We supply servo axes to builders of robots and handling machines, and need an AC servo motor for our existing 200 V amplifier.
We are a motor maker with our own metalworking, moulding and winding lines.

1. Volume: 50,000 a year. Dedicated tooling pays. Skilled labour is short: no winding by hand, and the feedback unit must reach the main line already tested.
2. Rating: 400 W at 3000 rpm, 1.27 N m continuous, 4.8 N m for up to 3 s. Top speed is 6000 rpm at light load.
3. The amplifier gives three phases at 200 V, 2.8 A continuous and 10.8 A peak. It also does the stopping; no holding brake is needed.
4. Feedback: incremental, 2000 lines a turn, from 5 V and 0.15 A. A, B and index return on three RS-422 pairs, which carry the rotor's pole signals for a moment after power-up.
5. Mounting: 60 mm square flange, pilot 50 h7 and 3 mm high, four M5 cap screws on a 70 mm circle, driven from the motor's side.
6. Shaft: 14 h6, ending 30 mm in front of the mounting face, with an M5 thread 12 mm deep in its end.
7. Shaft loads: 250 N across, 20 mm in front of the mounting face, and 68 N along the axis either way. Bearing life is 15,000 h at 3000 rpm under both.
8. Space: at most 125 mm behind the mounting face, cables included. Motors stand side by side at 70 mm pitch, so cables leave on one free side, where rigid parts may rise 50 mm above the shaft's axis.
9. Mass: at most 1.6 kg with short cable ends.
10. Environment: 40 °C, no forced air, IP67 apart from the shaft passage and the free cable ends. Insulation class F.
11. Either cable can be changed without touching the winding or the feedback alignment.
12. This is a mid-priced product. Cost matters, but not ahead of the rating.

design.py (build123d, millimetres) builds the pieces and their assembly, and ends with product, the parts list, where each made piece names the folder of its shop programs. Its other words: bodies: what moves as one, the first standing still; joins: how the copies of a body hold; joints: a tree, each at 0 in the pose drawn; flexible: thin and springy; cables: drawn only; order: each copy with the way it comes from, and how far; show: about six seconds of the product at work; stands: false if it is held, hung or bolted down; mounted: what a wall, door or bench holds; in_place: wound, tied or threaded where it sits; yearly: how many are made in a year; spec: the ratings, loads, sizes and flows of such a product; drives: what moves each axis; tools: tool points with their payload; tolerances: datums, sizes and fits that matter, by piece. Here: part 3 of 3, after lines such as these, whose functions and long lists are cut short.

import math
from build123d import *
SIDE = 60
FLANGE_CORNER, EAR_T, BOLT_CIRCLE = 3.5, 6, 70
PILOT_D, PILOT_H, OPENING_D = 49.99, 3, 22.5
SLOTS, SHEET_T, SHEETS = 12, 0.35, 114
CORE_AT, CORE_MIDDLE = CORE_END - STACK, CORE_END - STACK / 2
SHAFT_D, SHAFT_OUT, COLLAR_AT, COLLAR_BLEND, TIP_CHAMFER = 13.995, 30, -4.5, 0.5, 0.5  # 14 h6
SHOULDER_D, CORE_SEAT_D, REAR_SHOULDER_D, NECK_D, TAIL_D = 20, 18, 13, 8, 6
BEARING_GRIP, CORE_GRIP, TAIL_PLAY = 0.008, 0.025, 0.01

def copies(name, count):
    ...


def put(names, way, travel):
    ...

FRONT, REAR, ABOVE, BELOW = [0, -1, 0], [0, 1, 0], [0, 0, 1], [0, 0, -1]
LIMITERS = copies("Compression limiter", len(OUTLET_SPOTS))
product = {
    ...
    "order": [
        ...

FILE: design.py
        # The disc's track is centred on the hub's bore under a microscope, within 0.005, before the glue is cured
        {"group": "disc", "steps": [{"put": ["Disc hub-1"]}, put("Code disc-1", REAR, 10)]},
        {"group": "board", "steps": [
            {"put": ["Encoder board-1"]}, put("Detector-1", FRONT, 10), put("Mask-1", FRONT, 10),
            put(copies("Line driver", 2), REAR, 10), put("Supply monitor-1", REAR, 10), put("Encoder socket-1", REAR, 10)]},
        # The encoder is soldered and tested on the bench, and goes on and off the motor as one unit, its hub captive
        {"group": "encoder", "steps": [
            {"put": ["Emitter holder-1"]}, put("Emitter-1", FRONT, 15), put("@disc", REAR, 15), put("@board", REAR, 15)]},
        {"group": "lid", "steps": [
            {"put": ["Cable lid-1"]},
            put("Grommet-1", ABOVE, 10),
            {"put": ["Encoder cable sheath-1"], "in_place": "threaded"},
            put("Ferrule-1", BELOW, 10)]},
        {"group": "cover", "steps": [
            {"put": ["Encoder cover-1"]},
            put("Spigot O-ring-3", FRONT, 10),
            put("Lid gasket-1", ABOVE, 15),
            put("@lid", ABOVE, 15),
            put(copies("Lid sunk screw", 2) + copies("Lid washer", 2), ABOVE, 15),
            put(copies("Lid pan screw", 2), ABOVE, 15)]},
        # The cores, with their sockets crimped on, pass through the neck and latch in the plug, which then hangs on them between the hood's ribs.
        # The sheath is pushed up to the neck's end, and the nut is tightened last
        {"group": "hood", "steps": [
            {"put": ["Outlet hood-1"]},
            put(LIMITERS, ABOVE, 12),
            put("Power plug-1", BELOW, 12),
            put("Gland sleeve-1", FRONT, 10),
            put("Gland nut-1", FRONT, 20),
            put("Power cable sheath-1", FRONT, 25)]},
        {"put": ["Front flange-1"]},
        put(["Front bearing outer ring-1", "Front bearing inner ring-1"], REAR, 20),
        put("Bearing retainer-1", REAR, 10),
        put(copies("Retainer screw", 4), REAR, 10),
        put("Flange O-ring-1", REAR, 10),
        # A tube through the pilot's opening backs the inner ring while the shaft is pressed in
        put("@rotor", REAR, 50),
        put("Snap ring-1", FRONT, 35),
        put("@wound frame", REAR, 85),
        put("@bracket", REAR, 30),
        put(copies("Tie screw", 4), REAR, 85),
        put("@socket", ABOVE, 15),
        put(copies("Base screw", 2), ABOVE, 15),
        put("Gap shim-1", REAR, 15),
        put("@encoder", REAR, 15),
        put("Hub washer-1", REAR, 15),
        put("Hub screw-1", REAR, 20),
        put(copies("Board washer", 3), REAR, 15),
        # Alignment: the shaft is spun, and a stage shifts holder and board until A and B are in quadrature; then these screws are tightened and sealed
        put(copies("Board screw", 3), REAR, 25),
        # Phasing: direct current from U to V locks the rotor. With the hub screw slack, a key on the hub's flats turns the disc to the edge
        # of its U track, and holds it while the screw is tightened through the key. The angle is checked against the generated voltage.
        # The pairs carry U for only 0.2 s after power-up, so a probe reads it at the first line driver's input.
        put("Spacer-1", REAR, 25),
        # The plug already hangs on the cable inside the cover
        put("Encoder plug-1", REAR, 10),
        put("@cover", REAR, 25),
        put(copies("Cover screw", 4), REAR, 45),
        put("Outlet gasket-1", ABOVE, 12),
        put("@hood", ABOVE, 12),
        put(copies("Outlet screw", 4), ABOVE, 20),  # 0.2 N m
        put("Label-1", [1, 0, 0], 10),
        put("Label-2", [-1, 0, 0], 10),
    ],
    "show": [{"move": {"shaft": 90}, "seconds": 0.7}, {"move": {"shaft": 180}, "seconds": 0.7},
             {"move": {"shaft": 1440}, "seconds": 2.6, "steady": True}, {"move": {"shaft": 0}, "seconds": 2}],
    # The rotor's core is 0.009 to 0.029 tight on its seat; the output end is 14 h6 and the pilot 50 h7
    "tolerances": {"Rotor lamination": {"features": [{"at": [CORE_SEAT_D / 2, 0, SHEET_T / 2], "size": "H6"}]},
                   "Shaft": {"features": [{"at": [(CORE_SEAT_D + CORE_GRIP) / 2, 0, CORE_MIDDLE], "size": "js5"},
                                          {"at": [SHAFT_D / 2, 0, -SHAFT_OUT / 2], "size": [-0.006, 0.005]}]},
                   "Front flange": {"features": [{"at": [PILOT_D / 2, 0, -PILOT_H / 2], "size": [-0.015, 0.01]}]}},
    "stands": False,
    "mounted": ["Front flange-1"],
    "spec": {
        # IP67 leaves out the shaft passage and the cut cable ends
        "grams": 1400, "volts": 200, "watts": 400, "ip": 67,
        "mates": [["Front flange-1", f"PCD {BOLT_CIRCLE}"], ["Shaft-1", "M5"]],
        "loads": [{"on": "Shaft-1", "newtons": 250, "way": BELOW, "at": [0, -20, SIDE / 2]},
                  {"on": "Shaft-1", "newtons": 68, "way": REAR, "at": [0, -SHAFT_OUT, SIDE / 2]},
                  {"joint": "shaft", "newton_metres": 4.8}],
    },
}
